# Field camera gantry for rice paddies

**Why**
- We monitor crops for rice farms. Agronomists need the same plants photographed again and again, from above and from the side.
- Product: a fixed gantry on a canal wall that carries a camera to taught points over the paddy beside it.

**Coverage**
- Points 1.1 to 1.75 m out from the stand, over a 160° arc
- Lens 0.2 to 1.3 m above the wall top
- Aims in every compass direction, from level to straight down
- Returns to a point within 10 mm in calm air
- Any point to any other within 60 s
- Payload 5 kg, for later cameras
- Parks along the wall when field machines pass

**Site**
- Stands only on the level concrete wall top, 500 mm wide and drilled on site. Nothing stands in the paddy.
- Never higher than 4.5 m above the wall (overhead line)
- 230 V single phase, 460 W, in a 25 mm conduit at the foot; no data cable
- Carried in by two people: no single lift above 60 kg, 200 kg in all

**Environment and duty**
- Outdoors and unattended all season: rain, mud, sun, air to 35 °C
- Electrical enclosure IP54 (IEC 60529)
- Works in 10 m/s wind; parked, stays put in 25 m/s

**Safety and service**
- Nothing drops or swings when power fails
- Emergency stop at the machine, and earth-fault protection
- Open drives at least 1.7 m above the wall
- Camera swapped on site with hand tools
- Wear taken up on site

**Making**
- 30 a year, for our own use
- Our workshop machines, prints, cuts, forms and welds. Outside suppliers cast, mould, forge, extrude, cut gears, coat and assemble boards, and sell catalogue parts.

The designer's answer:

**What the wall allows**

The points spread over 3.5 m beside a wall 0.5 m wide. A rail along the wall with a cross arm would reach them, but it would take up 3.5 m of wall and could not fold away. An arm with two 0.9 m links needs a second moment-carrying bearing out on the arm, and at 1.1 m radius its elbow stands 0.71 m to one side. I choose a post, a boom that slews on it, and a carriage that runs along the boom.

For height, the whole boom could climb the post. That means lifting about 84 kg, or 820 N, and the boom would end up in the crop. Instead a mast slides through the carriage: 9 kg of mast and 5 kg of payload, 137 N. A telescopic mast would save height, but a rigid one of 2,200 mm tops out at 3.95 m, so the limit doesn't ask for it.

At full reach the carriage, mast and camera, about 31 kg at 1.99 m, give 610 N m. Boom, bracket and chain bring that to roughly 800 N m. This sizes the post by stiffness. A 127 x 4.5 tube tilts 2.2 mrad at its top, which lowers the camera 4.3 mm. An 89 x 4 tube would lower it 14 mm, more than the 12 mm of sag I allow in the 42 mm between camera and wall. Nominal stress beside the 50 mm cable port is about 23 MPa; three times that, at the hole's edge, is still only 70 of the steel's 235. Four gussets stiffen the foot. It stands on four M12 resin anchors on a 280 square; with the boom over a diagonal, one of them carries about 2.0 kN (800 / 0.396). Whether the wall's concrete holds that, 110 mm from its edge, has to be worked out for the site.

**Turning the boom, and holding it in a storm**

The head turns on two taper roller bearings, 213 mm apart, on a fixed hollow spindle. Each sees about 3.8 kN. The spindle's bore carries the cables, so a gearbox with a solid shaft can't sit on the slew axis. A 33-tooth pinion beside the post drives a 162-tooth wheel of module 2.

Parked in 25 m/s, the wind pressure is 383 Pa. It acts on 0.22 m² of boom at 1.17 m and about 0.35 m² of mast, carriage, camera and chain at 0.95 m. With a drag coefficient of 1.6 that makes 360 N m. The motor's 2 N m brake holds 2 x 50 x 4.91 = 490 N m through the 50:1 gearbox and the gears. Working in 10 m/s at full reach needs about 95 N m. Half the motor's 1.9 N m holding torque, less losses, gives 190.

When the brake slips, the tooth force is 3.2 kN, 80 mm above the gearbox's face. The pinion therefore has a quill in its own two bearings, and the gearbox passes only torque: 100 N m of its rated 110. That is at the brake's nominal torque; the most it can hold must be got from its maker and kept within the gearbox's peak rating. The upper bearing sees 5.0 kN against 6.2 static. A pin in a groove under the wheel stops the head at ±95°.

**Out along the boom, down the mast**

Boom and mast are aluminium profiles, 50 x 100 and 60 x 60. Steel guide rails would need clean, oiled tracks above mud, so acetal-tyred rollers run on the bare profiles. Eccentric axles set them. Acetal pads guide the other faces, and slotted shims behind six of the pads take up wear.

The mast stands 108 mm behind the boom. With its housing and payload that is about 22 kg, which loads the pads with 270 N over their 86 mm spacing. Friction of some 110 N, plus wind, makes about 150 N. The reach drive is rated at 260 N: a 15 mm toothed belt on 30-tooth pulleys, with a 10:1 right-angle gearbox at the belt's inner end, where the motor's weight costs less than at the tip. A jack screw near the tip tensions the belt.

The lift uses a nylon rack and a 24-tooth steel pinion. The nylon runs dry above the crop and weighs 0.6 kg; the same bar in steel would be 4.4 kg and need grease. At 137 N its teeth see about 12 MPa. The drive is rated at 300 N, and current limits cap it at 400, which makes 35 MPa. What wet, warm nylon bears isn't shown: creep under the hanging mast and the jolt of a closing brake have to be worked out before release. Nylon swells in wet air, up to 7 mm at each end, so a pin fixes the rack at mid-length and its shoulder screws let it slide. Homing counts steps between sensors on the aluminium mast and scales the swelling out.

The camera is a bought speed dome of about 2.2 kg, with its own pan, tilt and zoom. Its plug comes out with it when four neck screws are slackened and the safety wire is unhooked.

**How thirty a year get made**

Thirty a year pays for no casting or moulding tools. Post and head are weldments of tube and laser-cut plate. The head's bearing seats and gear spigot are cut after welding, because weld heat would pull them out of line. Covers and cabinet are folded from 1.5 mm sheet. Carriage and housing are milled and laser-cut plates, screwed together, so that worn parts come off singly. Motors, gearboxes, bearings, belt, chain and electrics are bought, except for the controller board.

**Cables and water**

Mains rises inside the post and enters the cabinet from below, through one split gland that takes leads with their plugs on. From there leads go back into the post. The slew drive's leave it at the drive box; the reach drive's go up the spindle and along a duct on the bracket; the lift's and the camera's go on through a chain to the carriage. An open braided sheath loops on to the mast. The cables that cross the slew twist over 1.3 m in the post, so no slip ring is needed. A funnel roofs the bearings and drains the head down the spindle. A radio on the post replaces the data cable.

**Putting it up**

The post is anchored first, then come spindle, slew drive and head. The pinion goes in and its flange is shifted to set the backlash. The boom slides into its bracket and a screw levels it. Mast and lift drive are fitted to the carriage beforehand: lowered into a housing already on the boom, the mast would reach 2.34 + 2.20 = 4.54 m, 40 mm over the limit. The lift's brake holds the mast. Together they weigh under 31 kg, and go on from the tip with the carriage's rollers backed off. Reach drive and belt, foot and camera follow, then cables, cabinet and radio. Two grease nipples serve the slew.

**Against the brief**

- Radius: met, 0.95 to 1.99 m between buffers; the limits trip just over 10 mm earlier.
- Arc and parking: met, ±90°, which lays the boom along the wall.
- Lens height: met, 0.11 to 1.50 m between buffers.
- Aim: met, full pan, and tilt from 15° up to straight down.
- Return within 10 mm: to be tested. The slew teeth's play is about 3 mm at the camera; the gearbox adds to it.
- 60 s: met. One axis after another, the brief's longest move takes 27 + 7 + 15 = 49 s, plus ramps; the camera turns meanwhile.
- Payload 5 kg: met by the drives. It is 2.8 kg more than the camera, or 55 N m at full reach; sag has to be worked out with that and the boom's own bending, then measured.
- Wall and height: met, a 410 mm base and 3.95 m. With the base in the middle of the wall, the cabinet, 418 mm wide, stays above it, and its door faces along the wall, away from the parked boom. Turned to the canal, it would overhang the far edge by 100 mm, and nobody could stand at its door.
- Mass: I estimate 155 to 175 kg, to be weighed. The heaviest lift is the post weldment, 50 kg: met.
- Power: missed on paper. (350 + 65 W) / 0.9 is 461 W, and the 90% is assumed. The drivers' current limits must be lowered until the motors draw well under 349 W; then to be measured.
- IP54: to be tested.
- A season outdoors: not shown. Sunlight embrittles plain nylon and acetal, and no UV-proof grade is specified yet for rack, rollers and pads; one must be.
- 35 °C: to be tested. 60 W over 0.85 m² warms the cabinet about 13 K, to 48 °C before sun. The sun's share must be added and held against what supplies and drivers bear; a shade isn't in the model yet.
- Wind: met by calculation. Near 29 m/s the brake slips and the boom swings to its stop. There is no stow pin and no wind sensor on the machine; it relies on the farm's weather station to tell it to park.
- Power failure: met by the brakes in working wind, missed in a storm; slew, reach and lift have spring brakes, and the lift's holds 1,100 N against 137, provided the rack's teeth bear it. If the carriage is stranded at full reach, the slew brake slips near 23 m/s, short of 25. The camera's own pan and tilt have no brakes; whether they stay put is to be tested.
- Emergency stop and earth fault: met, a latching button on a two-channel relay and a 30 mA breaker. The button is on the cabinet's canal side, 80 mm behind the door's face: whoever stands at the door reaches it round the corner, but from the paddy it is hidden, so a second one is needed on that side.
- Open drives: missed by the rack, whose bare teeth come down to 0.84 m on the mast, though they mesh at 2.28 m. The others are at 1.9 m or higher. Mast and camera sweep low too, and nothing stops them when they push against somebody, so people must stay clear while it runs.
- Camera swap and wear: met, by the neck screws, and by the shims and eccentric axles.
- Thirty a year: met, with no part that needs its own mould or die.

**What is to be done next**

Nothing here is in the model below yet, and all four hold up its release.

1. Make the stop relay trip when camera or mast pushes against somebody, before it hurts; test that rice and working wind don't trip it. Sense the push where the housing meets the carriage, since rollers, pads and rack need all four faces of the mast.
2. Add a spring-applied lock that drops into the slew wheel's teeth at standstill and holds 490 x (25/23)² = 580 N m, the load at full reach in 25 m/s. Its coil's power must come off the motors' share.
3. Ask the buyer whether the rack's teeth may stay bare, since they mesh at 2.28 m.
4. Add a stop button in sight of the paddy, wired in series with the first.

design.py (build123d, millimetres) builds the pieces and their assembly, and ends with product, the parts list, where each made piece names the folder of its shop programs. Its other words: bodies: what moves as one, the first standing still; joins: how the copies of a body hold; joints: a tree, each at 0 in the pose drawn; stops: copies that meet at the end of a range; loops: pins that close a linkage; couples: gears, screws, belts and cables; cables: drawn only; order: each copy with the way it comes from, and how far; show: about six seconds of the product at work; stands: false if it is held, hung or bolted down; mounted: what a wall, door or bench holds; carries: the load of its use; yearly: how many are made in a year; spec: the ratings, loads, sizes and flows of such a product; drives: what moves each axis; tools: tool points with their payload; unit: two parts of one bought reducer or screw. Part 1 of 5:

FILE: design.py
"""Field camera gantry: a boom slews on a post, a carriage runs along it, and a mast lowers a dome camera over the crop."""

import math
from collections import namedtuple

from build123d import *


X, Y, Z = Vector(1, 0, 0), Vector(0, 1, 0), Vector(0, 0, 1)
CUT = Mode.SUBTRACT
BOTH = (-1, 1)
SHEET = 1.5  # covers and cabinet
SHIM = 0.5  # under the pads, nominal; the fitter takes 0.1 to 1, as the play measures

SLEW_POSE, SLEW_SWING = 3.5, 90  # from square to the wall
RADIUS, RADIUS_MIN, RADIUS_MAX = 1385, 945, 1990  # post to carriage centre; the limit sensors trip over 10 before the buffers
LIFT_DOWN, LIFT_UP = 170, 1220  # on the lower buffer the camera clears the wall by 30, sag included
PAN_POSE = 10

# Post: origin under the base plate, on the slew axis
BASE_W, BASE_T = 410, 10
ANCHOR_PITCH, ANCHOR_TOP = 280, 50
ANCHOR_L = 160  # 110 of it in the concrete
POST_D = 127
POST_WALL = 4.5
GUSSET_W, GUSSET_H, GUSSET_KNEE, GUSSET_T = 100, 260, 84, 12
DECK_Z, DECK_T, DECK_R, DECK_END, DECK_W = 1862, 15, 92, 256, 144  # the top plate
POST_PORTS = ((778, 50), (1525, 32))  # cable ports, height and diameter: under the cabinet, in the drive box
SLEW_BOX_BOTTOM, SLEW_BOX_END, SLEW_BOX_LAP = 1478, 238, 14
WELD_NOTCH = (32, 8)  # the covers clear the fillet under the top plate: as far as this x, and so deep
SLEW_SENSOR_R = (84, 112)  # home, limits
DOG_ANGLES, DOG_H = ((SLEW_SWING,), (SLEW_SWING + 6, -SLEW_SWING - 6)), 24  # home is parked along the wall; the limits trip 2 degrees past the range

# Slew gearing
SLEW_MODULE, GEAR_TEETH, PINION_TEETH, SLEW_BACKLASH = 2, 162, 33, 0.12
GEAR_Z, GEAR_T = 1902, 20
PINION_X = SLEW_MODULE * (GEAR_TEETH + PINION_TEETH) / 2
HAT_D, HAT_T, HAT_BOSS, HAT_TOP, HAT_SCREW_R = 112, 10, 80, 1892, 48  # the drive flange
SLEW_GEARBOX_Z, SLEW_RATIO = 1832, 50
PINION_BEARING_BORE, PINION_BEARING_OD, PINION_BEARING_W = 35, 55, 10  # two 61907 in the drive flange take the tooth force, 3.2 kN when the brake slips
GEAR_HOLE_D, GEAR_HOLE_ANGLE = 13, -SLEW_POSE  # the key reaches the inner flange screw through the gear
SLEW_STOP_R, SLEW_STOP_ANGLE, SLEW_STOP_D, SLEW_STOP_NOSE, SLEW_STOP_SPIGOT, SLEW_STOP_EAR = 140, 105, 30, 18, 20, 60  # a pin on the top plate, behind the head
STOP_GROOVE_W, STOP_GROOVE_DEEP, STOP_GROOVE_SWING = 22, 10, SLEW_SWING + 4  # under the gear; its ends meet the pin at 95 degrees, with the limit dog still over its sensor

# Spindle and taper roller bearings 30211 (ISO 355), lock nut KM11 (DIN 981)
SPINDLE_FLANGE, SPINDLE_FLANGE_T = 130, 18
SPINDLE_BORE, SPINDLE_SPIGOT, SPINDLE_TOP, SEAL_D = 34, 70, 2153, 80
BEARING_BORE, BEARING_OD, BEARING_T, BEARING_B, BEARING_C = 55, 100, 22.75, 21, 18
SEAT_D, JOURNAL_D = BEARING_OD - 0.04, BEARING_BORE - 0.02  # P7 holds the cups; on g6 the nut can move the cones
LOWER_BEARING_Z, UPPER_BEARING_Z = 1900, 2113  # undersides

# Head and boom: origin on the slew axis at the boom's centre height; the boom points to -x
BOOM_Z, BOOM_W, BOOM_H, BOOM_SLOT = 2098, 50, 100, 25
BOOM_TIP, BOOM_ROOT = -2285, -60  # the root butts on the head tube
HEAD_D, HEAD_SPIGOT, HEAD_BOTTOM = 120, 110, -216
HEAD_BORE, HEAD_TOP, FLANGE_SEAT = 90, 76, 114
V_SEAT, V_FITTED = 106, 15  # V-ring VS-110: shaft 105 to 115, fitted 15 high, counterface at least 21 wider than the shaft
HEAD_FLANGE_D, HEAD_FLANGE_T = 185, 11  # faced after welding
GEAR_TOP = GEAR_Z + GEAR_T - BOOM_Z
CAP_D, CAP_BOTTOM, CAP_TOP, LID_D, LID_TOP = 124, 64, 137, 103, 157
CAP_BORE, CAP_PORT_Z, CAP_PORT_D = 116, 97, 36
FUNNEL_RIM, FUNNEL_BORE, FUNNEL_MOUTH, FUNNEL_R, FUNNEL_BOTTOM = 2, 30, 72, 12, 45
CAP_SHOULDER = HEAD_TOP + FUNNEL_RIM
MOTOR_LEVEL, SIGNAL_LEVEL, EARTH_LEVEL, EARTH_Y = 87, 95, 103, -12  # where the cables pass the cap's port
LID_SPIGOT, CORD, LID_GROOVE = 18, 2, (CAP_TOP - 15, CAP_TOP - 12)  # an O-ring 112 x 2 under the blind screw holes
LID_GROOVE_D = CAP_BORE - 2 * 0.8 * CORD
BRACKET_T, BRACKET_TIP, BRACKET_KNEE = 6, -643, -475
SOCKET_PLAY = 2  # behind and above the boom, which is drawn against the front cheek and lies on the sole
SOCKET_Y, SOCKET_Z = (-BOOM_W / 2, BOOM_W / 2 + SOCKET_PLAY), (-BOOM_H / 2, BOOM_H / 2 + SOCKET_PLAY)
NUT_BAR_W, NUT_BAR_T = 13, 4
CHEEK_Y, REAR_Y = BRACKET_T - SOCKET_Y[0], SOCKET_Y[1] + BRACKET_T
BRACKET_UNDER, BRACKET_TOP = SOCKET_Z[0] - BRACKET_T, SOCKET_Z[1] + BRACKET_T
BRACKET_FOOT = GEAR_TOP + HEAD_FLANGE_T
DUCT_TOP, DUCT_LAP, DUCT_END, HOOD_TOP = 100, 38, -80, 134
CHAIN_BOX_X = (-640, -531)
REACH_COVER_X, REACH_COVER_FRONT, REACH_COVER_TOP = (-750, -400), -183, 52

# T-slot 8 of the 30 series, as the hammer nuts need it
SLOT_W, SLOT_LIP, SLOT_ROOM, SLOT_DEEP, NUT_NECK = 8.2, 2.1, 16.5, 9, 1.6

# Reach belt: HTD 5M, 15 wide, on pulleys of 30 teeth
BELT_PITCH, BELT_W, BELT_BACK, BELT_LAND, BELT_TOOTH, BELT_Y = 5, 15, 1.17, 0.57, 1.9, -66
PULLEY_TEETH, PULLEY_X, IDLER_X = 30, -700, -2230
PULLEY_R = PULLEY_TEETH * BELT_PITCH / (2 * math.pi)
IDLER_PLATE_W, IDLER_PLATE_T = 82, 12
JACK_X, JACK_T = -2179, 14
DRIVE_FACE_Y, DRIVE_T, DRIVE_RISER_X = -92, 5, -654  # the reach gearbox's bracket
AXIS_RATIO = 10  # reach and lift gearboxes
BOOM_SENSOR_X = (-2155, -738)

# Carriage: origin on the boom's axis, in the middle of the carriage
PLATE = 10
CAR_L, CAR_W, CAR_H, CAR_END_T = 258, 96, 228, 4
ROLLER_GAP, ROLLER_D, ROLLER_W, ROLLER_BORE = 54, 40, 30, 12
FORK_L, FORK_W, FORK_H, FORK_GAP, FORK_BASE = 36, 52, 46, 32, 10
FORK_PLAY, LEAD_IN, AXLE_ACCESS = 0.1, 1, 20  # round the inner ring; on forks, pads and axles; for a socket on the axle nuts
AXLE_HEAD, AXLE_TAIL, AXLE_THROW, ROLLER_PRESS = 14, 8, 0.5, 0.03
CAR_FORK_X, CAR_PAD_X, CAR_PAD_Z, PAD_PITCH = 106, 103, 43, 36
WINDOW, BACK_WINDOW, BACK_WINDOW_Z, WINDOW_R, PINION_WAY = (90, 140), (110, 230), -25, 12, 44
PAD_L, PAD_W, PAD_PLAY = 50, 14, 0.05
SHORT_PAD_X, SHORT_PAD_PITCH = 113, 16  # their screws stand clear of the housing
ANGLE_L, ANGLE_W, ANGLE_T, ANGLE_LEG, CLAMP_T = 130, 36, 6, 10, 4
ANGLE_TOP = PULLEY_R - BELT_LAND
FLAG_T, FLAG_W, FLAG_FOOT, FLAG_LONG, FLAG_SHORT, FLAG_UPPER = 3, 14, 30, 85, 45, 140
HOOK_L, HOOK_W, HOME_TAB = 22, 17.5, 16.5
REACH_FLAG_Y, REACH_FLAG_Z, LIFT_FLAG_X = 25.5, -72, -37.5  # 2.5 from sensors that reach 5

# Mast housing and lift drive, in the carriage's frame
MAST_W, MAST_SLOT, MAST_Y = 60, 15, 108
HOUSING_Y, HOUSING_Z, HOUSING_SIDE_T = (CAR_W / 2, 161), (-198, 240), 12
HOUSING_HALF, HOUSING_MID = MAST_W / 2 + ROLLER_GAP, sum(HOUSING_Z) / 2
HOUSING_FORK_Z = tuple(HOUSING_MID + s * 186 for s in BOTH)
FRONT_PAD_X, FRONT_PAD_PITCH, FRONT_PAD_Z = 15, 22, (-150, 222)
BACK_PAD_Z = (-180, 222)
RACK_MODULE, LIFT_TEETH, RACK_BACKLASH = 1.5, 24, 0.1
RACK_BACK, RACK_W, RACK_T = -23.5, 20, 18
RACK_PITCH_X = RACK_BACK + RACK_W - RACK_MODULE
LIFT_X, LIFT_Z = RACK_PITCH_X + RACK_MODULE * LIFT_TEETH / 2, 180  # the pinion's axis
LIFT_FACE_Y = CAR_W / 2 - PLATE
LIFT_COVER_X, LIFT_COVER_FRONT, LIFT_COVER_Z, LIFT_COVER_EAR = (-69, 54), -85, (122, 514), 19
SHELF_Z, SHELF_T = 227, 4
LOOP_X, LOOP_Y, LOOP_Z = -112, 190, 200  # where the mast's cable sheath starts

# Cable chain, 25 x 38 inside
LINK_PITCH, LINK_H, LINK_W, LINK_WALL, CHAIN_Y, CHAIN_START = 47.8, 35, 48, 5, -111, -519
LINKS, LINKS_RESTING, LINKS_LOWER, LINKS_ROLLING = 42, 3, 10, 20  # in all; on the drive cover; in the lower run; that the bend rolls through
CHAIN_SAG, CHAIN_BEND = -3, (40, 86, 133)  # headings of the lower run and of the links in the bend

# Mast: origin in the middle of the profile's lower end
MAST_FOOT_Z, MAST_L = 524, 2200
RACK_Z, RACK_L, RACK_SCREW_PITCH = 485, 1545, 165
RACK_FIRST_GAP = 2
RACK_PIN_D, RACK_PIN_L, RACK_PIN_IN = 8, 35, 13  # the rack's fixed point, at mid-length
SHOULDER_D, SHOULDER_L, SHOULDER_THREAD, RACK_PLAY = 5, 10, 8, 0.1  # its screws tighten on their nuts, which are left free to slide
FOOT_W, FOOT_D, FOOT_T, FOOT_CHEEK, FOOT_GRIP = 104, 64, 24, 41, 14
ADAPTER_D, ADAPTER_H = 66, 33
NECK_D, NECK_H = 40, 28  # the camera's quick-fit neck
SOCKET_D, SOCKET_L, PLUG_D, PLUG_L = 12, 9, 15, 45  # its M12 network socket and the lead's plug
MAST_SENSOR_Z, HOME_SENSOR_Z = (86, 2108), 132
SHEATH_D, SHEATH_X, SHEATH_Y, SHEATH_Z = 18, 12, 70, MAST_L - 65
MAST_PORTS = (((0, -1), 30, 12), ((-1, 0), 75, 12), ((0, 1), MAST_L - 20, 18))  # cable holes, which the plugs pass: face, height, diameter
CAMERA_D, SHELL_H, BALL_D, BALL_Z = 165, 117, 136, -187
BUFFER_D, BUFFER_H, BUFFER_STUD, BUFFER_PLATE, BUFFER_Z = 20, 15, 18, 2, 16
END_STOP_L, END_STOP_H, END_STOP_EDGE = 24, 28, 9
SHEAR_PIN_D, SHEAR_PIN_L, SHEAR_PIN_OUT, SHEAR_PIN_HOLE = 5, 12, 4, 5.1  # keys each end stop to its profile's wall
SENSOR_PLATE_T = 6
NIPPLE_D, NIPPLE_THREAD = 6, 5.5  # DIN 71412 A

# Cabinet: origin at the middle of the lower rear edge; the door faces +x
LINER_T, LINER_FREE, LINER_W = 2, 2.5, 66  # squeezed, free
CABINET_X, CABINET_Z = POST_D / 2 + LINER_T, 837
CABINET_W, CABINET_D, DOOR_H, CABINET_LIP = 400, 266, 500, 20
ROOF_Z, ROOF_W, ROOF_D, ROOF_SKIRT = 528, 418, 285, 23
DOOR_X, DOOR_RIM, DOOR_PLAY = 271, 21, 2  # outer face; depth of its rim
GASKET_T, GASKET_W, GASKET_INSET = 5, 6, 7  # soft EPDM sponge (ASTM D1056 2A0, 14 kPa at most), squeezed to 3.5 by 145 N in all
STIFFENER_L, STIFFENER_W, STIFFENER_Z = 340, 20, 475  # along the door's free top edge
DRAIN_D, DRAIN_AT = 12, (240, 150)
HINGE_D, HINGE_L, HINGE_Z = 10, 50, (64, 441)
HINGE_X, HINGE_Y = DOOR_X - DOOR_RIM - 4.8, -CABINET_W / 2 - HINGE_D / 2 - 0.1
LOCK_Y, LOCK_Z = 158, 256
HOOP_Z, HOOP_W, HOOP_T, HOOP_BOLT_Y, HOOP_EAR_X = (76, 440), 32, 4, 87, 40
BACK_BAR_W, BACK_BAR_T = 50, 8
BOSS_D, BOSS_L, BOSS_THREAD = 10, 20, 14  # welded on inside, so that no hole passes the wall
PANEL_X, PANEL_T, PANEL_W, PANEL_Z = SHEET + BOSS_L, 2, 350, (30, 470)
PANEL_FACE = PANEL_X + PANEL_T
RAIL_Z, RAIL_L = 400, 300  # top-hat rail 35 x 7.5 (EN 60715)
DRIVER_Y, DRIVER_Z = (-135, -90, -45), 135
BOARD_Y, BOARD_Z, BOARD_L, BOARD_W, BOARD_T, BOARD_STAND = 95, 130, 150, 110, 1.6, 8
BOARD_HOLES = [(s * (BOARD_L / 2 - 5), t * (BOARD_W / 2 - 5)) for s in BOTH for t in BOTH]
SUPPLIES = {48: (215, 115, (75, 25), 4, 4), 24: (129, 97, (52.5, 38.5), 3, 2)}  # volts: length, width, holes, thread, the most that a screw may enter
GLAND_X, GLAND_D = 42, 50  # one gland with an insert for all the cables
GLAND_FLATS = {25: 29, 50: 58}
STOP_X, STOP_Z = 190, 420  # stop button on the far side
FLAT_GASKET, FLAT_GASKET_FITTED = 1, 0.8  # under gland, stop button and lock
EARTH_FLOOR, EARTH_DOOR = (200, -150), (-150, 70)
RADIO_ANGLE, RADIO_Z, RADIO_H, RADIO_TIE_Z = 215, 1242, 278, (95, 196)  # from the cabinet; clear of the hoop bolts and of the key to the slew cover's screws
RADIO_W, RADIO_D, RADIO_LUG, RADIO_COVER, RADIO_SEAM, SEAM = 84, 52, 7, 40, 14, 0.8

# NEMA 23 closed-loop steppers; planetary gearboxes of 60 mm, and of 80 mm for the slew
MOTOR_W, MOTOR_HOLES, MOTOR_L, BRAKE_L, ENCODER_L = 57, 47.14, 76, 38, 22
GEARBOX_D, GEARBOX_PILOT, GEARBOX_PCD, SHAFT_D, SHAFT_L = 60, 40, 52, 14, 35
INLINE_L, ELBOW_Z, ELBOW_X = 110, -58, 55  # from the output face to the motor's
KEY_W, KEY_TOP, KEYWAY_TOP = 5, 9, 9.3  # DIN 6885 on a 14 mm shaft
SLEW_GEARBOX_D, SLEW_PILOT, SLEW_PCD, SLEW_SHAFT_D, SLEW_SHAFT_L = 80, 60, 70, 20, 40
SLEW_KEY_W, SLEW_KEY_TOP, SLEW_KEYWAY_TOP = 6, 12.5, 12.8  # DIN 6885 on a 20 mm shaft


# Frames of the links


def frame(origin, z, x=None):
    """A place whose z points along z."""
    return Location(Plane(origin=origin, z_dir=z, x_dir=x or (X if abs(Vector(z).X) < 0.9 else Y)))


def ring(radius, angles, z, x=0):
    return [(x + radius * math.cos(math.radians(a)), radius * math.sin(math.radians(a)), z) for a in angles]


WORLD = Location()
POST = Pos(0, 0, ANCHOR_L - ANCHOR_TOP)  # the top of the canal wall; the anchors' ends lie at z = 0
SIDE = POST * Rot(0, 0, -90)  # for cabinet, radio and lower cable port: x runs along the wall, away from the parked boom
CABINET = SIDE * Pos(CABINET_X, 0, CABINET_Z)
HEAD = POST * Rot(0, 0, SLEW_POSE) * Pos(0, 0, BOOM_Z)
CARRIAGE = HEAD * Pos(-RADIUS, 0, 0)
MAST = CARRIAGE * Pos(0, MAST_Y, MAST_FOOT_Z - BOOM_Z)
CAMERA = MAST * Pos(0, 0, -FOOT_T - ADAPTER_H)
RADIO = Rot(0, 0, RADIO_ANGLE) * Pos(0, 0, RADIO_Z)

# Gearboxes: origin on the output face, z along the output shaft, x toward the motor of a right-angle one
SLEW_GEARBOX = Pos(PINION_X, 0, SLEW_GEARBOX_Z)
REACH_GEARBOX = frame((PULLEY_X, DRIVE_FACE_Y, 0), Y, X)
LIFT_GEARBOX = frame((LIFT_X, LIFT_FACE_Y, LIFT_Z), Y, Z)
INLINE_MOTOR, ELBOW_MOTOR = frame((0, 0, -INLINE_L), Z, -X), frame((ELBOW_X, 0, ELBOW_Z), -X, Y)
MOTORS = [POST * SLEW_GEARBOX * INLINE_MOTOR, HEAD * REACH_GEARBOX * ELBOW_MOTOR, CARRIAGE * LIFT_GEARBOX * ELBOW_MOTOR]
RACK_TOOTH = math.pi * RACK_MODULE
RACK_PHASE = (BOOM_Z + LIFT_Z - MAST_FOOT_Z - RACK_Z - RACK_FIRST_GAP) % RACK_TOOTH
SLEW_OUTPUT = POST * SLEW_GEARBOX * Rot(0, 0, -SLEW_POSE * GEAR_TEETH / PINION_TEETH)
REACH_OUTPUT = HEAD * REACH_GEARBOX * Rot(0, 0, -90 - 7 * 360 / PULLEY_TEETH)
LIFT_OUTPUT = CARRIAGE * LIFT_GEARBOX * Rot(0, 0, -90 - RACK_PHASE / RACK_TOOTH * 360 / LIFT_TEETH)

# Roller forks: origin on the plate, z toward the profile, y along the axle
CAR_FORKS = [frame((x * CAR_FORK_X, 0, s * (CAR_H / 2 - PLATE)), -s * Z, -s * X) for s in BOTH for x in BOTH]
HOUSING_FORKS = [frame((s * HOUSING_HALF, MAST_Y, z), -s * X, s * Z) for s in BOTH for z in HOUSING_FORK_Z]
FORKS = [CARRIAGE * place for place in CAR_FORKS + HOUSING_FORKS]
AXLE = frame((0, 0, ROLLER_GAP - ROLLER_D / 2 + ROLLER_PRESS), Y, X)
ROLLER = AXLE * Pos(AXLE_THROW, 0, 0)

# Sensors: origin on the profile's face over a slot, x along the slot, sensing toward -y
SENSORS = [*[HEAD * frame((x, 0, -BOOM_H / 2), -Z, X) for x in BOOM_SENSOR_X],
           *[MAST * frame((-MAST_SLOT, -MAST_W / 2, z), -Y, -Z) for z in MAST_SENSOR_Z],
           MAST * frame((-MAST_W / 2, -MAST_SLOT, HOME_SENSOR_Z), -X, Z)]

# End stops: origin on the profile's rear face, under the buffer's foot; x toward the carriage
STOP_REACH = CAR_L / 2 + CAR_END_T + BUFFER_H
BOOM_STOPS = [frame((x, BOOM_W / 2, 0), Y, s * X) for s, x in zip(BOTH, (STOP_REACH - RADIUS_MIN, -STOP_REACH - RADIUS_MAX))]
MAST_STOPS = [frame((0, MAST_W / 2, BOOM_Z - MAST_FOOT_Z + z), Y, s * Z) for s, z in zip(BOTH, (HOUSING_Z[1] + LIFT_DOWN + BUFFER_H, HOUSING_Z[0] - LIFT_UP - BUFFER_H))]
END_STOPS = [HEAD * place for place in BOOM_STOPS] + [MAST * place for place in MAST_STOPS]
BUFFER, SHEAR_PIN = frame((0, 0, BUFFER_Z), X), Pos(-END_STOP_L / 2, 0, -SHEAR_PIN_OUT)
SLEW_STOP = Pos(*ring(SLEW_STOP_R, [SLEW_STOP_ANGLE], DECK_Z))
NIPPLES = [frame((PINION_X, -HAT_BOSS / 2, HAT_TOP - 14.5), -Y), frame((0, HEAD_D / 2, -145), Y)]  # on the drive flange; on the head, between its bearings

# Flags: origin at the heel, z along the arm, x along the foot
INNER_FLAG, OUTER_FLAG = (frame((s * (CAR_L / 2 + CAR_END_T), REACH_FLAG_Y, REACH_FLAG_Z), s * X, -Y) for s in (1, -1))
LOWER_FLAG, UPPER_FLAG = (frame((LIFT_FLAG_X, HOUSING_Y[0] + PLATE / 2, z), s * Z, -X) for s, z in zip(BOTH, HOUSING_Z))
FLAG_HOLES = (13, 23)

# Sensor junction boxes: origin on the face that carries them, x along the box
JUNCTIONS = [frame((102, 50, DECK_Z - DECK_T), -Z, -X), frame((-530, -CHEEK_Y, -25), -Y, -X), frame((-45, HOUSING_Y[1], 150), Y, Z)]


def chain_pivots(headings):
    """The pivots (x, z) of a chain whose links have these headings."""
    pivots = [(CHAIN_START, REACH_COVER_TOP + LINK_H / 2)]
    for h in headings:
        pivots.append((pivots[-1][0] + LINK_PITCH * math.cos(math.radians(h)), pivots[-1][1] + LINK_PITCH * math.sin(math.radians(h))))
    return pivots


def chain_headings(rolled=0):
    """Headings of the links when the bend has rolled so many links toward the post; the upper run climbs to the shelf."""
    lower = [0] * LINKS_RESTING + [CHAIN_SAG] * (LINKS_LOWER - LINKS_RESTING + rolled) + list(CHAIN_BEND)
    upper = LINKS - len(lower)
    climb = SHELF_Z + LINK_H / 2 - chain_pivots(lower)[-1][1]
    return lower + [180 - math.degrees(math.asin(climb / (upper * LINK_PITCH)))] * upper


PIVOTS = chain_pivots(chain_headings())
CHAIN = [Pos(x, CHAIN_Y, z) * Rot(0, -h, 0) for (x, z), h in zip(PIVOTS, chain_headings() + [180])]
CHAIN_END_X = PIVOTS[-1][0] + RADIUS
CHAIN_END_L, CHAIN_END_HOLE, CHAIN_END_FLOOR = 54, (38, 11), 3


# Screw patterns, each in the frame of its link. A seat is the face under the head; its z points away from the work.
# Every screw in metal goes in with medium thread locker, which also seals the tapped holes that go through.

Screws = namedtuple("Screws", "kind d length grip seats")
CAP, BUTTON, SUNK, PAN, HEX, SHOULDER = "ISO4762", "ISO7380", "ISO10642", "ISO7045", "ISO4017", "shoulder screw"
PITCH = {3: 0.5, 4: 0.7, 5: 0.8, 6: 1, 8: 1.25, 10: 1.5, 12: 1.75}
CLEARANCE = {3: 3.4, 4: 4.5, 5: 5.5, 6: 6.6, 8: 9, 10: 11}
COUNTERBORE = {4: 7.5, 5: 9.5, 6: 11}
SINK = 4.5  # depth of the M4 counterbores
CLINCH_HOLE = 5.4  # for a self-clinching nut M4


def facing(way, points, along=None):
    return [frame(p, way, along) for p in points]


def on(places, points, way=Z):
    return [place * frame(p, way) for place in places for p in points]


def radial(radius, angles, z):
    return [Rot(0, 0, a) * frame((radius, 0, z), X) for a in angles]


SIX, DIAGONALS = range(0, 360, 60), range(45, 360, 90)
GEARBOX_HOLES = lambda z, pcd=GEARBOX_PCD: ring(pcd / 2, DIAGONALS, z)
MOTOR_CORNERS = lambda z: [(s * MOTOR_HOLES / 2, t * MOTOR_HOLES / 2, z) for s in BOTH for t in BOTH]
FORK_HOLES = lambda z: [(s * 10.5, t * 21, z) for s in BOTH for t in BOTH]
ANCHORS = [(s * ANCHOR_PITCH / 2, t * ANCHOR_PITCH / 2) for s in BOTH for t in BOTH]

SPINDLE_SCREWS = Screws(SUNK, 8, 30, SPINDLE_FLANGE_T, facing(Z, ring(50, [a + 22.5 for a in range(0, 360, 45)], DECK_Z + SPINDLE_FLANGE_T)))
HAT_SCREWS = Screws(CAP, 6, 20, HAT_T, facing(Z, ring(HAT_SCREW_R, SIX, DECK_Z + HAT_T, PINION_X)))
SLEW_GEARBOX_SCREWS = Screws(CAP, 6, 70, HAT_TOP - SLEW_GEARBOX_Z, on([SLEW_GEARBOX], GEARBOX_HOLES(HAT_TOP - SLEW_GEARBOX_Z, SLEW_PCD)))
PINION_TOP = GEAR_Z + GEAR_T + 1 - SLEW_GEARBOX_Z
PINION_SCREW = Screws(SUNK, 6, 60, PINION_TOP - SLEW_SHAFT_L, on([SLEW_OUTPUT], [(0, 0, PINION_TOP)]))
COLLAR_SCREWS = Screws(CAP, 4, 10, 3.5, on(MOTORS, [(3, -8, 13)], X))  # they close the gearboxes' slit collars on the motor shafts
MOTOR_SCREWS = Screws(CAP, 5, 12, 5, on(MOTORS, MOTOR_CORNERS(-5), -Z))
SLEW_COVER_SCREWS = Screws(BUTTON, 4, 6, SHEET, [frame((0, s * (POST_D / 2 + SHEET), z), s * Y) for s in BOTH for z in (1511, 1660, 1809)])
JUNCTION_SCREWS = Screws(CAP, 4, 10, 6, on(JUNCTIONS, [(s * 34, 0, 6) for s in BOTH]))

GEAR_SCREWS = Screws(CAP, 8, 30, HEAD_FLANGE_T, facing(Z, ring(77, [a for a in SIX if a != 180], BRACKET_FOOT)))  # the bracket stands where a sixth would
CAP_SCREWS = Screws(BUTTON, 4, 8, 2, radial(CAP_D / 2, (0, 120, 240), 70))
LID_SCREWS = Screws(BUTTON, 4, 10, 4, radial(CAP_D / 2, (0, 120, 240), CAP_TOP - 7))
BOOM_SCREWS = Screws(CAP, 6, 14, BRACKET_T, facing(-Y, [(x, -CHEEK_Y, t * BOOM_SLOT) for t in BOTH for x in range(-93, BRACKET_TIP, -175)], X))
SOLE_SCREW = Screws(BUTTON, 6, 14, BRACKET_T, facing(-Z, [(-595, 0, BRACKET_UNDER)], X))
LEVEL_Z = BOOM_H / 2 - SLOT_DEEP + 25
LEVEL_SCREW = Screws(CAP, 6, 25, LEVEL_Z - BRACKET_TOP, facing(Z, [(-125, 0, LEVEL_Z)]))  # its tip holds the boom's root down, on the slot's floor, and sets the boom level
EARTH_SCREWS = Screws(BUTTON, 5, 8, 1, [frame((110, -45, DECK_Z - DECK_T - 1), -Z), frame((-200, 0, BRACKET_TOP + 1), Z),
                                        frame((-55, HOUSING_Y[1] - PLATE / 2, HOUSING_Z[1] + 1), Z)])  # on bare spots of top plate, bracket and mast housing
TIP_SCREWS = Screws(SUNK, 6, 16, 5, facing(-X, [(BOOM_TIP - 5, 0, s * BOOM_SLOT) for s in BOTH]))
DRIVE_SCREWS = Screws(CAP, 5, 10, DRIVE_T, facing(-Y, [(x, -CHEEK_Y - DRIVE_T, s * 39) for x in (-632, -598) for s in BOTH]))
REACH_GEARBOX_SCREWS = Screws(CAP, 5, 12, DRIVE_T, on([REACH_GEARBOX], GEARBOX_HOLES(DRIVE_T)))
IDLER_SCREWS = Screws(HEX, 6, 20, IDLER_PLATE_T, facing(-Y, [(IDLER_X + s * 30, -BOOM_W / 2 - IDLER_PLATE_T, t * BOOM_SLOT) for s in BOTH for t in BOTH], X))  # a spanner reaches them behind the belt
IDLER_BOLT = Screws(BUTTON, 10, 50, 40, facing(-Y, [(IDLER_X, BELT_Y - 11, 0)]))
JACK_SCREWS = Screws(CAP, 5, 20, JACK_T, facing(-Y, [(JACK_X, -BOOM_W / 2 - JACK_T, s * BOOM_SLOT) for s in BOTH], X))
TENSION_SCREW = Screws(CAP, 5, 25, 8, facing(X, [(IDLER_X + IDLER_PLATE_W / 2 + 25, -BOOM_W / 2 - JACK_T / 2, 0)]))
COVER_TAB_SCREWS = Screws(BUTTON, 4, 6, SHEET, facing(-Y, [(REACH_COVER_X[1] + 13, -CHEEK_Y - SHEET, s * 9) for s in BOTH]))
COVER_FLOOR_SCREWS = Screws(BUTTON, 4, 6, SHEET, facing(-Z, [(PULLEY_X + s * 18, DRIVE_FACE_Y - 25, -REACH_COVER_TOP) for s in BOTH]))
DUCT_Y = (-CHEEK_Y - SHEET, REAR_Y + SHEET)
DUCT_SCREWS = Screws(BUTTON, 4, 6, SHEET, [frame((x, y, 45), s * Y) for s, y, xs in zip(BOTH, DUCT_Y, ((-340, -130), (-500, -130))) for x in xs])
CHAIN_FOOT_SCREWS = Screws(BUTTON, 4, 8, CHAIN_END_FLOOR, on(CHAIN[:1], [(-CHAIN_END_HOLE[0], s * CHAIN_END_HOLE[1], CHAIN_END_FLOOR - LINK_H / 2) for s in BOTH]))

CAR_PADS, SHORT_PADS = ([frame((x * far, s * (CAR_W / 2 - PLATE), t * CAR_PAD_Z), -s * Y, X) for x in BOTH for t in BOTH] for s, far in zip(BOTH, (CAR_PAD_X, SHORT_PAD_X)))
BACK_PADS = facing(-Y, [(0, HOUSING_Y[1] - PLATE, z) for z in BACK_PAD_Z], X)
FRONT_PADS = facing(Y, [(FRONT_PAD_X, HOUSING_Y[0] + PLATE, z) for z in FRONT_PAD_Z], X)
PAD_SCREWS = Screws(CAP, 4, 16, PLATE - SINK, on(CAR_PADS + BACK_PADS, [(s * PAD_PITCH / 2, 0, SINK - PLATE) for s in BOTH], -Z))
SHORT_PAD_SCREWS = Screws(CAP, 4, 16, PLATE - SINK, on(SHORT_PADS, [(s * SHORT_PAD_PITCH / 2, 0, SINK - PLATE) for s in BOTH], -Z))
FRONT_PAD_SCREWS = Screws(CAP, 4, 16, PLATE - SINK, on(FRONT_PADS, [(s * FRONT_PAD_PITCH / 2, 0, SINK - PLATE) for s in BOTH], -Z))
CAR_FORK_SCREWS = Screws(CAP, 4, 16, PLATE - SINK, on(CAR_FORKS, FORK_HOLES(SINK - PLATE), -Z))
HOUSING_FORK_SCREWS = Screws(CAP, 4, 16, HOUSING_SIDE_T - SINK, on(HOUSING_FORKS, FORK_HOLES(SINK - HOUSING_SIDE_T), -Z))
ROOF_SCREWS = Screws(CAP, 4, 16, PLATE - SINK, [frame((x, s * (CAR_W - PLATE) / 2, t * (CAR_H / 2 - SINK)), t * Z) for s in BOTH for t in BOTH for x in (-108, 0, 108)])
END_SCREWS = Screws(BUTTON, 4, 12, CAR_END_T, [frame((x * (CAR_L / 2 + CAR_END_T), s * y, t * z), x * X)
                                               for y, z in ((33, (CAR_H - PLATE) / 2), ((CAR_W - PLATE) / 2, 88)) for x in BOTH for s in BOTH for t in BOTH])
JOINT_SCREWS = Screws(CAP, 6, 12, 3.5, facing(-Y, [(s * 60, CAR_W / 2 - 3.5, t * 82) for s in BOTH for t in BOTH]))
DOWELS = facing(-Y, [(s * 60, CAR_W / 2 - PLATE, 0) for s in BOTH])
HOUSING_SCREWS = Screws(CAP, 4, 16, HOUSING_SIDE_T - SINK, [frame((s * (HOUSING_HALF + HOUSING_SIDE_T - SINK), y, HOUSING_MID + z), s * X)
                                                            for s in BOTH for y in (HOUSING_Y[0] + PLATE / 2, HOUSING_Y[1] - PLATE / 2) for z in (-205, -128, 128, 205)])
ANGLE_SCREWS = Screws(CAP, 5, 20, ANGLE_LEG, facing(-Y, [(x, -CAR_W / 2 - ANGLE_LEG, -4) for x in (-52, 0, 52)]))
CLAMP_SCREWS = Screws(CAP, 4, 12, CLAMP_T + BELT_BACK + BELT_LAND, facing(Z, [(x, BELT_Y + s * 12.5, PULLEY_R + BELT_BACK + CLAMP_T) for s in BOTH for x in (-52.5, -17.5, 17.5, 52.5)]))
REACH_FLAG_SCREWS = Screws(BUTTON, 4, 8, FLAG_T, on([INNER_FLAG, OUTER_FLAG], [(x, 0, FLAG_T) for x in FLAG_HOLES]))
LIFT_FLAG_SCREWS = Screws(BUTTON, 4, 10, FLAG_T, on([LOWER_FLAG, UPPER_FLAG], [(x, 0, FLAG_T) for x in FLAG_HOLES]))
LIFT_GEARBOX_SCREWS = Screws(CAP, 5, 12, PLATE - 5.5, on([LIFT_GEARBOX], GEARBOX_HOLES(PLATE - 5.5)))
LIFT_PLATE_SCREWS = Screws(CAP, 5, 20, PLATE, facing(-Y, [(x, LIFT_FACE_Y, z) for x in (-45, 47.7) for z in (134, 226)]))
LIFT_COVER_SCREWS = Screws(BUTTON, 4, 10, SHEET, facing(-Y, [(x + s * 12, LIFT_FACE_Y - SHEET, z) for s, x in zip(BOTH, LIFT_COVER_X) for z in (143, 199)]))
CHAIN_HEAD_SCREWS = Screws(BUTTON, 4, 8, CHAIN_END_FLOOR, facing(Z, [(CHAIN_END_X - CHAIN_END_HOLE[0], CHAIN_Y + s * CHAIN_END_HOLE[1], SHELF_Z + CHAIN_END_FLOOR) for s in BOTH]))
LOOP_SCREWS = Screws(CAP, 5, 10, 2, facing(Y, [(x, HOUSING_Y[1] + 2, LOOP_Z + 22) for x in (-62, -42)]))

RACK_GRIP = SHOULDER_L - (SLOT_LIP - NUT_NECK) - RACK_PLAY
RACK_SCREWS = Screws(SHOULDER, 4, SHOULDER_L + SHOULDER_THREAD, RACK_GRIP, facing(-Y, [(-MAST_SLOT, -MAST_W / 2 - RACK_GRIP, RACK_Z + 30 + k * RACK_SCREW_PITCH) for k in range(10)], Z))
RACK_PIN = frame((-MAST_SLOT, -MAST_W / 2 - RACK_PIN_IN, RACK_Z + RACK_L / 2), Y)
FOOT_SEATS = lambda heights: [frame((s * (MAST_W / 2 + FOOT_GRIP), t * MAST_SLOT, z), s * X, Z) for s in BOTH for t in BOTH for z in heights]
FOOT_SCREWS, CHEEK_SCREWS = Screws(CAP, 5, 20, FOOT_GRIP, FOOT_SEATS((9, 29))), Screws(CAP, 5, 25, FOOT_GRIP, FOOT_SEATS([-FOOT_T / 2]))
ADAPTER_SCREWS = Screws(CAP, 5, 25, FOOT_T - 7, facing(Z, ring(26, (60, 120, 240, 300), -7)))
WIRE_SCREW = Screws(BUTTON, 5, 8, 0, facing(-Y, [(0, -FOOT_D / 2, -FOOT_T / 2)]))
NECK_SCREWS = radial(ADAPTER_D / 2 + 0.5, (-90, 0, 90, 180), -FOOT_T - 22)
MAST_CORES = [(s * MAST_SLOT, t * MAST_SLOT) for s in BOTH for t in BOTH]
TOP_SCREWS = Screws(BUTTON, 6, 12, 2, facing(Z, [(x, y, MAST_L + 2) for x, y in MAST_CORES]))
SHEATH_SCREWS = Screws(BUTTON, 5, 8, 2, facing(Y, [(s * MAST_SLOT, MAST_W / 2 + 2, SHEATH_Z + 22) for s in BOTH], Z))
SHEATH_SIDE = SHEATH_X + 24
TAB_SCREWS = Screws(BUTTON, 4, 10, 4, facing(X, [(SHEATH_SIDE, SHEATH_Y + 8, MAST_L - z) for z in (30, 14)]))  # join the cap's tab to the sheath bracket

SENSOR_PLATE_SCREWS = Screws(BUTTON, 5, 12, SENSOR_PLATE_T, on(SENSORS, [(s * 18, 0, SENSOR_PLATE_T) for s in BOTH]))
SENSOR_HOLES = [(s * 5.5, 8, SENSOR_PLATE_T + 15) for s in BOTH]
SENSOR_SCREWS = Screws(PAN, 3, 20, 15, on(SENSORS, SENSOR_HOLES))
STOP_SCREWS = lambda places, slot: Screws(CAP, 6, 20, 14, on(places, [(-END_STOP_L / 2, s * slot, 14) for s in BOTH]))
BOOM_STOP_SCREWS, MAST_STOP_SCREWS = STOP_SCREWS(END_STOPS[:2], BOOM_SLOT), STOP_SCREWS(END_STOPS[2:], MAST_SLOT)

HOOP_BOLTS = Screws(HEX, 8, 100, SHEET + BACK_BAR_T, facing(X, [(SHEET + BACK_BAR_T, s * HOOP_BOLT_Y, z) for z in HOOP_Z for s in BOTH]))
PANEL_SCREWS = Screws(CAP, 6, 12, PANEL_T, facing(X, [(PANEL_FACE, s * (PANEL_W / 2 - 12), z) for s in BOTH for z in (PANEL_Z[0] + 12, PANEL_Z[1] - 12)]))
RAIL_SCREWS = Screws(BUTTON, 4, 6, 1, facing(X, [(PANEL_FACE + 1, s * (RAIL_L / 2 - 8), RAIL_Z) for s in BOTH]))
DRIVER_SCREWS = Screws(BUTTON, 4, 8, 3, facing(X, [(PANEL_FACE + 3, y, DRIVER_Z + s * 56) for y in DRIVER_Y for s in BOTH]))
PANEL_NUTS = [frame((PANEL_X, seat.position.Y, seat.position.Z), -X) for seat in RAIL_SCREWS.seats + DRIVER_SCREWS.seats]
BOARD = frame((PANEL_X + BOARD_STAND, BOARD_Y, BOARD_Z), X, Y)
BOARD_SCREWS = Screws(PAN, 3, 6, BOARD_T, on([BOARD], [(x, y, BOARD_T) for x, y in BOARD_HOLES]))
SUPPLY = {48: frame((PANEL_FACE, -55, 275), X, Y), 24: frame((PANEL_FACE, 115, 256), X, Z)}
SUPPLY_SCREWS = {volts: Screws(PAN, d, PANEL_T + deep, PANEL_T, on([SUPPLY[volts]], [(s * x, t * y, -PANEL_T) for s in BOTH for t in BOTH], -Z)) for volts, (_, _, (x, y), d, deep) in SUPPLIES.items()}
DIN_UNITS = {"Mains terminals": (-124, 24, 60, 50), "Surge arrester": (-93, 36, 90, 66), "Breaker": (-56, 36, 82, 68), "Contactor": (-19, 36, 85, 66), "Safety relay": (11.5, 22.5, 99, 114),
             "Gateway": (49, 50, 110, 100), "Network switch": (93, 36, 110, 90), "Data protector": (124, 24, 90, 70)}  # y, width, height, depth
RAIL = frame((PANEL_FACE, 0, RAIL_Z), X, Y)
GLAND = frame((GLAND_X, 0, 0), -Z, X)
GLAND_WAYS = {"mains": (9, 14, 0), "reach motor": (8, 4.5, -5), "lift motor": (8, 4.5, 5), "slew motor": (8, -13.5, -5), "camera": (6, -4.5, 0), "radio": (6, -3, -16),
              "slew sensors": (5, -13.5, 5), "reach sensors": (5, -4.5, -8), "lift sensors": (5, -4.5, 8), "earth": (4, 4.5, 14)}  # each cable's diameter, x and y in the insert
BOARD_PLUGS = {"24 V": (54, 47), "safety relay": (34, 47), "slew brake": (10, 47), "reach brake": (-6, 47), "lift brake": (-22, 47), "gateway": (-46, 47), "slew driver": (-66, 26), "reach driver": (-66, 0),
               "lift driver": (-66, -26), "slew sensors": (-35, -47), "reach sensors": (-8, -47), "lift sensors": (19, -47), "48 V": (52, -47)}
PORT_WAYS = [(4, EARTH_Y, EARTH_LEVEL)] + [(GLAND_WAYS[name][0], GLAND_WAYS[name][2], MOTOR_LEVEL if "motor" in name else SIGNAL_LEVEL)
                                            for name in ("reach motor", "lift motor", "camera", "reach sensors", "lift sensors")]  # each cable's diameter, y and z in the cap's port
CAP_PORT = frame((-CAP_D / 2, 0, CAP_PORT_Z), -X, Y)
DRAIN = frame((*DRAIN_AT, 0), -Z)
SHEATH_GLANDS = [CARRIAGE * frame((LOOP_X, LOOP_Y, LOOP_Z), -Z), MAST * frame((SHEATH_X, SHEATH_Y, SHEATH_Z), -Z)]
EARTH_STUDS = [frame((*EARTH_FLOOR, SHEET), Z), frame((DOOR_X - SHEET, *EARTH_DOOR), -X)]
STOP = frame((STOP_X, CABINET_W / 2, STOP_Z), Y)
LOCK = frame((DOOR_X, LOCK_Y, LOCK_Z), X, Y)
MAST_BUSHES = [frame((x * MAST_W / 2, y * MAST_W / 2, z), (x, y, 0)) for (x, y), z, _ in MAST_PORTS]
LIFT_GROMMET, GROMMET_HOLE = frame((LIFT_COVER_X[0], -45, 280), -X), 25  # the motor's plug passes


# Features. Each adds to, or cuts from, the piece that is being built.


def block(x, y, z, mode=Mode.ADD):
    with Locations((sum(x) / 2, sum(y) / 2, sum(z) / 2)):
        Box(abs(x[1] - x[0]), abs(y[1] - y[0]), abs(z[1] - z[0]), mode=mode)


def span(size):
    return -size / 2, size / 2


def rounds(places, d, z0, z1, mode=Mode.ADD):
    """A cylinder from z0 to z1 at each place."""
    with Locations(*[place * Pos(0, 0, (z0 + z1) / 2) for place in places]):
        Cylinder(d / 2, abs(z1 - z0), mode=mode)


def disc(d, z0, z1, mode=Mode.ADD):
    rounds([Location()], d, z0, z1, mode)


def hexagon(flats, z0, z1, mode=Mode.ADD):
    with BuildSketch(Plane.XY.offset(z0)) as outline:
        RegularPolygon(flats / 2, 6, major_radius=False)
    extrude(outline.sketch, amount=z1 - z0, mode=mode)


def turned(profile, mode=Mode.ADD, x=0):
    """Revolves a closed list of (radius, z) about z, or about a line x beside it."""
    with BuildSketch(Plane.XZ) as section:
        Polygon(*[(x + r, z) for r, z in profile], align=None)
    revolve(section.sketch, Axis((x, 0, 0), Z), mode=mode)


def prism(plane, outline, amount, mode=Mode.ADD):
    with BuildSketch(plane) as section:
        Polygon(*outline, align=None)
    extrude(section.sketch, amount=amount, dir=plane.z_dir, mode=mode)


def some(screws, first, last):
    return screws._replace(seats=screws.seats[first:last])


def clear(screws, sunk=0, through=None):
    """Clearance holes through the clamped piece, with their countersinks, or counterbores sunk deep."""
    rounds(screws.seats, CLEARANCE[screws.d], 0.5, -(through or screws.grip) - 0.5, CUT)
    if sunk:
        rounds(screws.seats, COUNTERBORE[screws.d], 0, sunk, CUT)
    if screws.kind == SUNK:
        with Locations(*screws.seats):
            Cone(0, 1.13 * screws.d, 1.13 * screws.d, align=(Align.CENTER, Align.CENTER, Align.MAX), mode=CUT)


def tap(screws, through=None):
    """Threads under the clamped piece: through a wall, or blind with the tap drill three pitches deeper."""
    pitch, top = PITCH[screws.d], 0.5 - screws.grip
    if through:
        rounds(screws.seats, screws.d, top, -screws.grip - through - 0.5, CUT)
    else:
        rounds(screws.seats, screws.d, top, -screws.length - 2 * pitch, CUT)
        rounds(screws.seats, round(screws.d - pitch + 0.01, 1), top, -screws.length - 5 * pitch, CUT)


def flange(a, b, back, up, height, t=SHEET):
    """A right-angle bend (inside radius t) on the outer corner line a-b, and its flange, height high. The parent sheet runs toward back and ends 2 t short of the corner."""
    a, b, r = Vector(a), Vector(b), 2 * t
    plane = Plane(origin=a, x_dir=back, z_dir=back.cross(up))
    with BuildSketch(plane) as section:
        with BuildLine():
            RadiusArc((r, 0), (0, r), r)
            Polyline((0, r), (0, height), (t, height), (t, r))
            RadiusArc((t, r), (r, t), -t)
            Line((r, t), (r, 0))
        make_face()
    extrude(section.sketch, amount=(b - a).length, dir=(b - a).normalized())


def gear_outline(module, teeth, backlash):
    """Involute teeth of 20 degrees, the first one on +x."""
    pitch, pressure = module * teeth / 2, math.radians(20)
    base, root, tip = pitch * math.cos(pressure), pitch - 1.25 * module, pitch + module
    involute = lambda r: math.tan(a := math.acos(min(base / r, 1))) - a
    half = lambda r: (math.pi * module / 2 - backlash) / (2 * pitch) + involute(pitch) - involute(r)
    point = lambda r, a: (r * math.cos(a), r * math.sin(a))
    start, edges = max(base, root), []
    for k in range(teeth):
        mid, step = 2 * math.pi * k / teeth, 2 * math.pi / teeth
        for s in BOTH:
            edges.append(Edge.make_three_point_arc(*[point(r, mid + s * half(r)) for r in (start, (start + tip) / 2, tip)]))
            if root < base:
                edges.append(Edge.make_line(point(root, mid + s * half(base)), point(base, mid + s * half(base))))
        edges.append(Edge.make_line(point(tip, mid - half(tip)), point(tip, mid + half(tip))))
        edges.append(Edge.make_line(point(root, mid + half(root)), point(root, mid + step - half(root))))
    return Face(Wire(edges))


def keyed_bore(z0, z1, d=SHAFT_D, key=KEY_W, key_top=KEYWAY_TOP):
    turned([(0, z0), (d / 2 + 0.5, z0), (d / 2, z0 + 0.5), (d / 2, z1), (0, z1)], CUT)
    block((0, key_top), span(key), (z0, z1), CUT)

def slotted_section(width, height, slots, cores, hollows):
    """An aluminium profile: slots are (x, y, angle of the face's normal); cores are tapping bores for M6."""
    half = [(0.1, SLOT_W / 2), (-SLOT_LIP, SLOT_W / 2), (-SLOT_LIP, SLOT_ROOM / 2), (-4.8, SLOT_ROOM / 2), (-SLOT_DEEP, 4)]
    with BuildSketch() as section:
        RectangleRounded(width, height, 2)
        with Locations(*[Pos(x, y) * Rot(0, 0, a) for x, y, a in slots]):
            Polygon(*half, *[(u, -v) for u, v in half[::-1]], align=None, mode=CUT)
        with Locations(*cores):
            Circle(2.5, mode=CUT)
        for hollow in hollows:
            Polygon(*hollow, align=None, mode=CUT)
    return section.sketch


def boom_section():
    corner = [(1.5, 31), (1.5, 38.5), (5, 38.5), (10.7, 44.2), (10.7, 47.3), (22.3, 47.3), (22.3, 35.7), (19.2, 35.7), (13.5, 30), (13.5, 26.5), (6, 26.5)]
    quarter = [(22.3, 14.3), (19.2, 14.3), (13.5, 20), (13.5, 23.5), (6, 23.5), (2.5, 19)]
    half = quarter + [(-x, y) for x, y in quarter[::-1]]
    slots = [(s * BOOM_W / 2, t * BOOM_SLOT, 90 - 90 * s) for s in BOTH for t in BOTH] + [(0, t * BOOM_H / 2, 90 * t) for t in BOTH]
    hollows = [[(s * x, t * y) for x, y in corner][::-s * t] for s in BOTH for t in BOTH] + [half + [(-x, -y) for x, y in half]]
    return slotted_section(BOOM_W, BOOM_H, slots, [(0, t * BOOM_SLOT) for t in BOTH], hollows)


def mast_section():
    eighth = [(27.5, 4.7), (24.3, 4.7), (20, 9), (11.5, 9)]
    quarter = eighth + [(y, x) for x, y in eighth[::-1]]
    half = quarter + [(-y, x) for x, y in quarter]
    slots = [slot for s in BOTH for t in BOTH for slot in ((s * MAST_W / 2, t * MAST_SLOT, 90 - 90 * s), (t * MAST_SLOT, s * MAST_W / 2, 90 * s))]
    return slotted_section(MAST_W, MAST_W, slots, MAST_CORES, [half + [(-x, -y) for x, y in half]])


# The post


def make_base_plate():
    with BuildPart() as plate:
        with BuildSketch():
            RectangleRounded(BASE_W, BASE_W, 3)
            Circle(30, mode=CUT)  # the mains lead rises here
            with Locations(*ANCHORS):
                Circle(7.5, mode=CUT)
        extrude(amount=BASE_T)
    return plate.part


def make_post():
    with BuildPart() as post:
        disc(POST_D, BASE_T, DECK_Z - DECK_T)
        disc(POST_D - 2 * POST_WALL, 0, DECK_Z, CUT)
        for out, (z, d) in zip((-Y, X), POST_PORTS):
            rounds([frame((0, 0, z), out)], d, 0, POST_D, CUT)
        tap(SLEW_COVER_SCREWS, through=POST_WALL)
    return post.part


def make_gusset():
    with BuildPart() as gusset:
        with BuildSketch():
            Polygon((8, 0), (GUSSET_W, 0), (GUSSET_W, GUSSET_KNEE), (8, GUSSET_H), (0, GUSSET_H), (0, 8), align=None)  # the snipe clears the post's weld
        extrude(amount=GUSSET_T)
    return gusset.part


def make_top_plate():
    with BuildPart() as plate:
        with BuildSketch(Plane.XY.offset(DECK_Z - DECK_T)):
            with Locations((DECK_END / 2, 0)):
                RectangleRounded(DECK_END, DECK_W, 20)
            Circle(DECK_R)
            with PolarLocations(SLEW_STOP_R / 2, 1, SLEW_STOP_ANGLE):
                SlotCenterToCenter(SLEW_STOP_R, SLEW_STOP_EAR)
            Circle(SPINDLE_SPIGOT / 2 + 0.25, mode=CUT)
            with Locations((PINION_X, 0)):
                Circle(HAT_BOSS / 2 + 1, mode=CUT)
        extrude(amount=DECK_T)
        rounds([SLEW_STOP], SLEW_STOP_SPIGOT + 0.4, 0, -DECK_T, CUT)
        tap(SPINDLE_SCREWS, through=DECK_T)
        tap(HAT_SCREWS, through=DECK_T)
        tap(some(JUNCTION_SCREWS, 0, 2))
        tap(some(EARTH_SCREWS, 0, 1))
        rounds([Pos(r, 0, DECK_Z) for r in SLEW_SENSOR_R], 12, 0, -DECK_T, CUT)  # M12 x 1 for the sensors
    return plate.part


STOP_BODY, STOP_TIP = GEAR_Z - DECK_Z - 3, GEAR_Z - DECK_Z + STOP_GROOVE_DEEP - 2
SLEW_STOP_OUTSIDE = [(SLEW_STOP_SPIGOT / 2 - 1, 3 - DECK_T), (SLEW_STOP_SPIGOT / 2, 4 - DECK_T), (SLEW_STOP_SPIGOT / 2, 0), (SLEW_STOP_D / 2, 0), (SLEW_STOP_D / 2, STOP_BODY),
                     (SLEW_STOP_NOSE / 2, STOP_BODY), (SLEW_STOP_NOSE / 2, STOP_TIP - 1), (SLEW_STOP_NOSE / 2 - 1, STOP_TIP)]


def make_slew_stop():
    """Takes 3.5 kN when the brake slips."""
    with BuildPart() as pin:
        turned([(0, SLEW_STOP_OUTSIDE[0][1]), *SLEW_STOP_OUTSIDE, (0, STOP_TIP)])
    return pin.part


NUT_Z = UPPER_BEARING_Z + BEARING_T  # the tab washer lies here
SPINDLE_RELIEF = (UPPER_BEARING_Z + 17, UPPER_BEARING_Z + 21)
SPINDLE_KEYWAY = (8, 25, UPPER_BEARING_Z + 19)  # for the washer's inner tab: width, floor radius, start
SPINDLE_OUTSIDE = [(SPINDLE_SPIGOT / 2 - 1, DECK_Z - 8), (SPINDLE_SPIGOT / 2, DECK_Z - 7), (SPINDLE_SPIGOT / 2, DECK_Z), (SPINDLE_FLANGE / 2, DECK_Z),
                   (SPINDLE_FLANGE / 2, DECK_Z + SPINDLE_FLANGE_T), (SEAL_D / 2, DECK_Z + SPINDLE_FLANGE_T), (SEAL_D / 2, LOWER_BEARING_Z - 6), (SEAL_D / 2 - 2.3, LOWER_BEARING_Z - 2),
                   (33, LOWER_BEARING_Z - 2), (33, LOWER_BEARING_Z), (JOURNAL_D / 2, LOWER_BEARING_Z), (JOURNAL_D / 2, LOWER_BEARING_Z + 24), (27, LOWER_BEARING_Z + 27),
                   (27, UPPER_BEARING_Z - 4), (JOURNAL_D / 2, UPPER_BEARING_Z - 1), (JOURNAL_D / 2, SPINDLE_RELIEF[0]), (26, SPINDLE_RELIEF[0]), (26, SPINDLE_RELIEF[1]),
                   (BEARING_BORE / 2, SPINDLE_RELIEF[1]), (BEARING_BORE / 2, SPINDLE_TOP - 1.5), (26, SPINDLE_TOP)]


def make_spindle():
    with BuildPart() as spindle:
        turned([(SPINDLE_BORE / 2, DECK_Z - 8), *SPINDLE_OUTSIDE, (SPINDLE_BORE / 2, SPINDLE_TOP)])
        clear(SPINDLE_SCREWS)
        width, floor, start = SPINDLE_KEYWAY
        with BuildSketch(Plane.YZ.offset(floor)):
            SlotCenterPoint((0, SPINDLE_TOP), (0, start), width)
        extrude(amount=5, mode=CUT)
    return spindle.part


HAT_SEAT, HAT_BORE = PINION_BEARING_OD - 0.02, PINION_BEARING_OD - 5  # a light press
PINION_BEARING_Z = (SLEW_GEARBOX_Z + 4, HAT_TOP - PINION_BEARING_W)  # undersides
HAT_OUTSIDE = [(HAT_BOSS / 2 - 1, SLEW_GEARBOX_Z), (HAT_BOSS / 2, SLEW_GEARBOX_Z + 1), (HAT_BOSS / 2, DECK_Z), (HAT_D / 2, DECK_Z), (HAT_D / 2, DECK_Z + HAT_T - 1), (HAT_D / 2 - 1, DECK_Z + HAT_T),
               (HAT_BOSS / 2, DECK_Z + HAT_T), (HAT_BOSS / 2, HAT_TOP - 0.5), (HAT_BOSS / 2 - 0.5, HAT_TOP)]
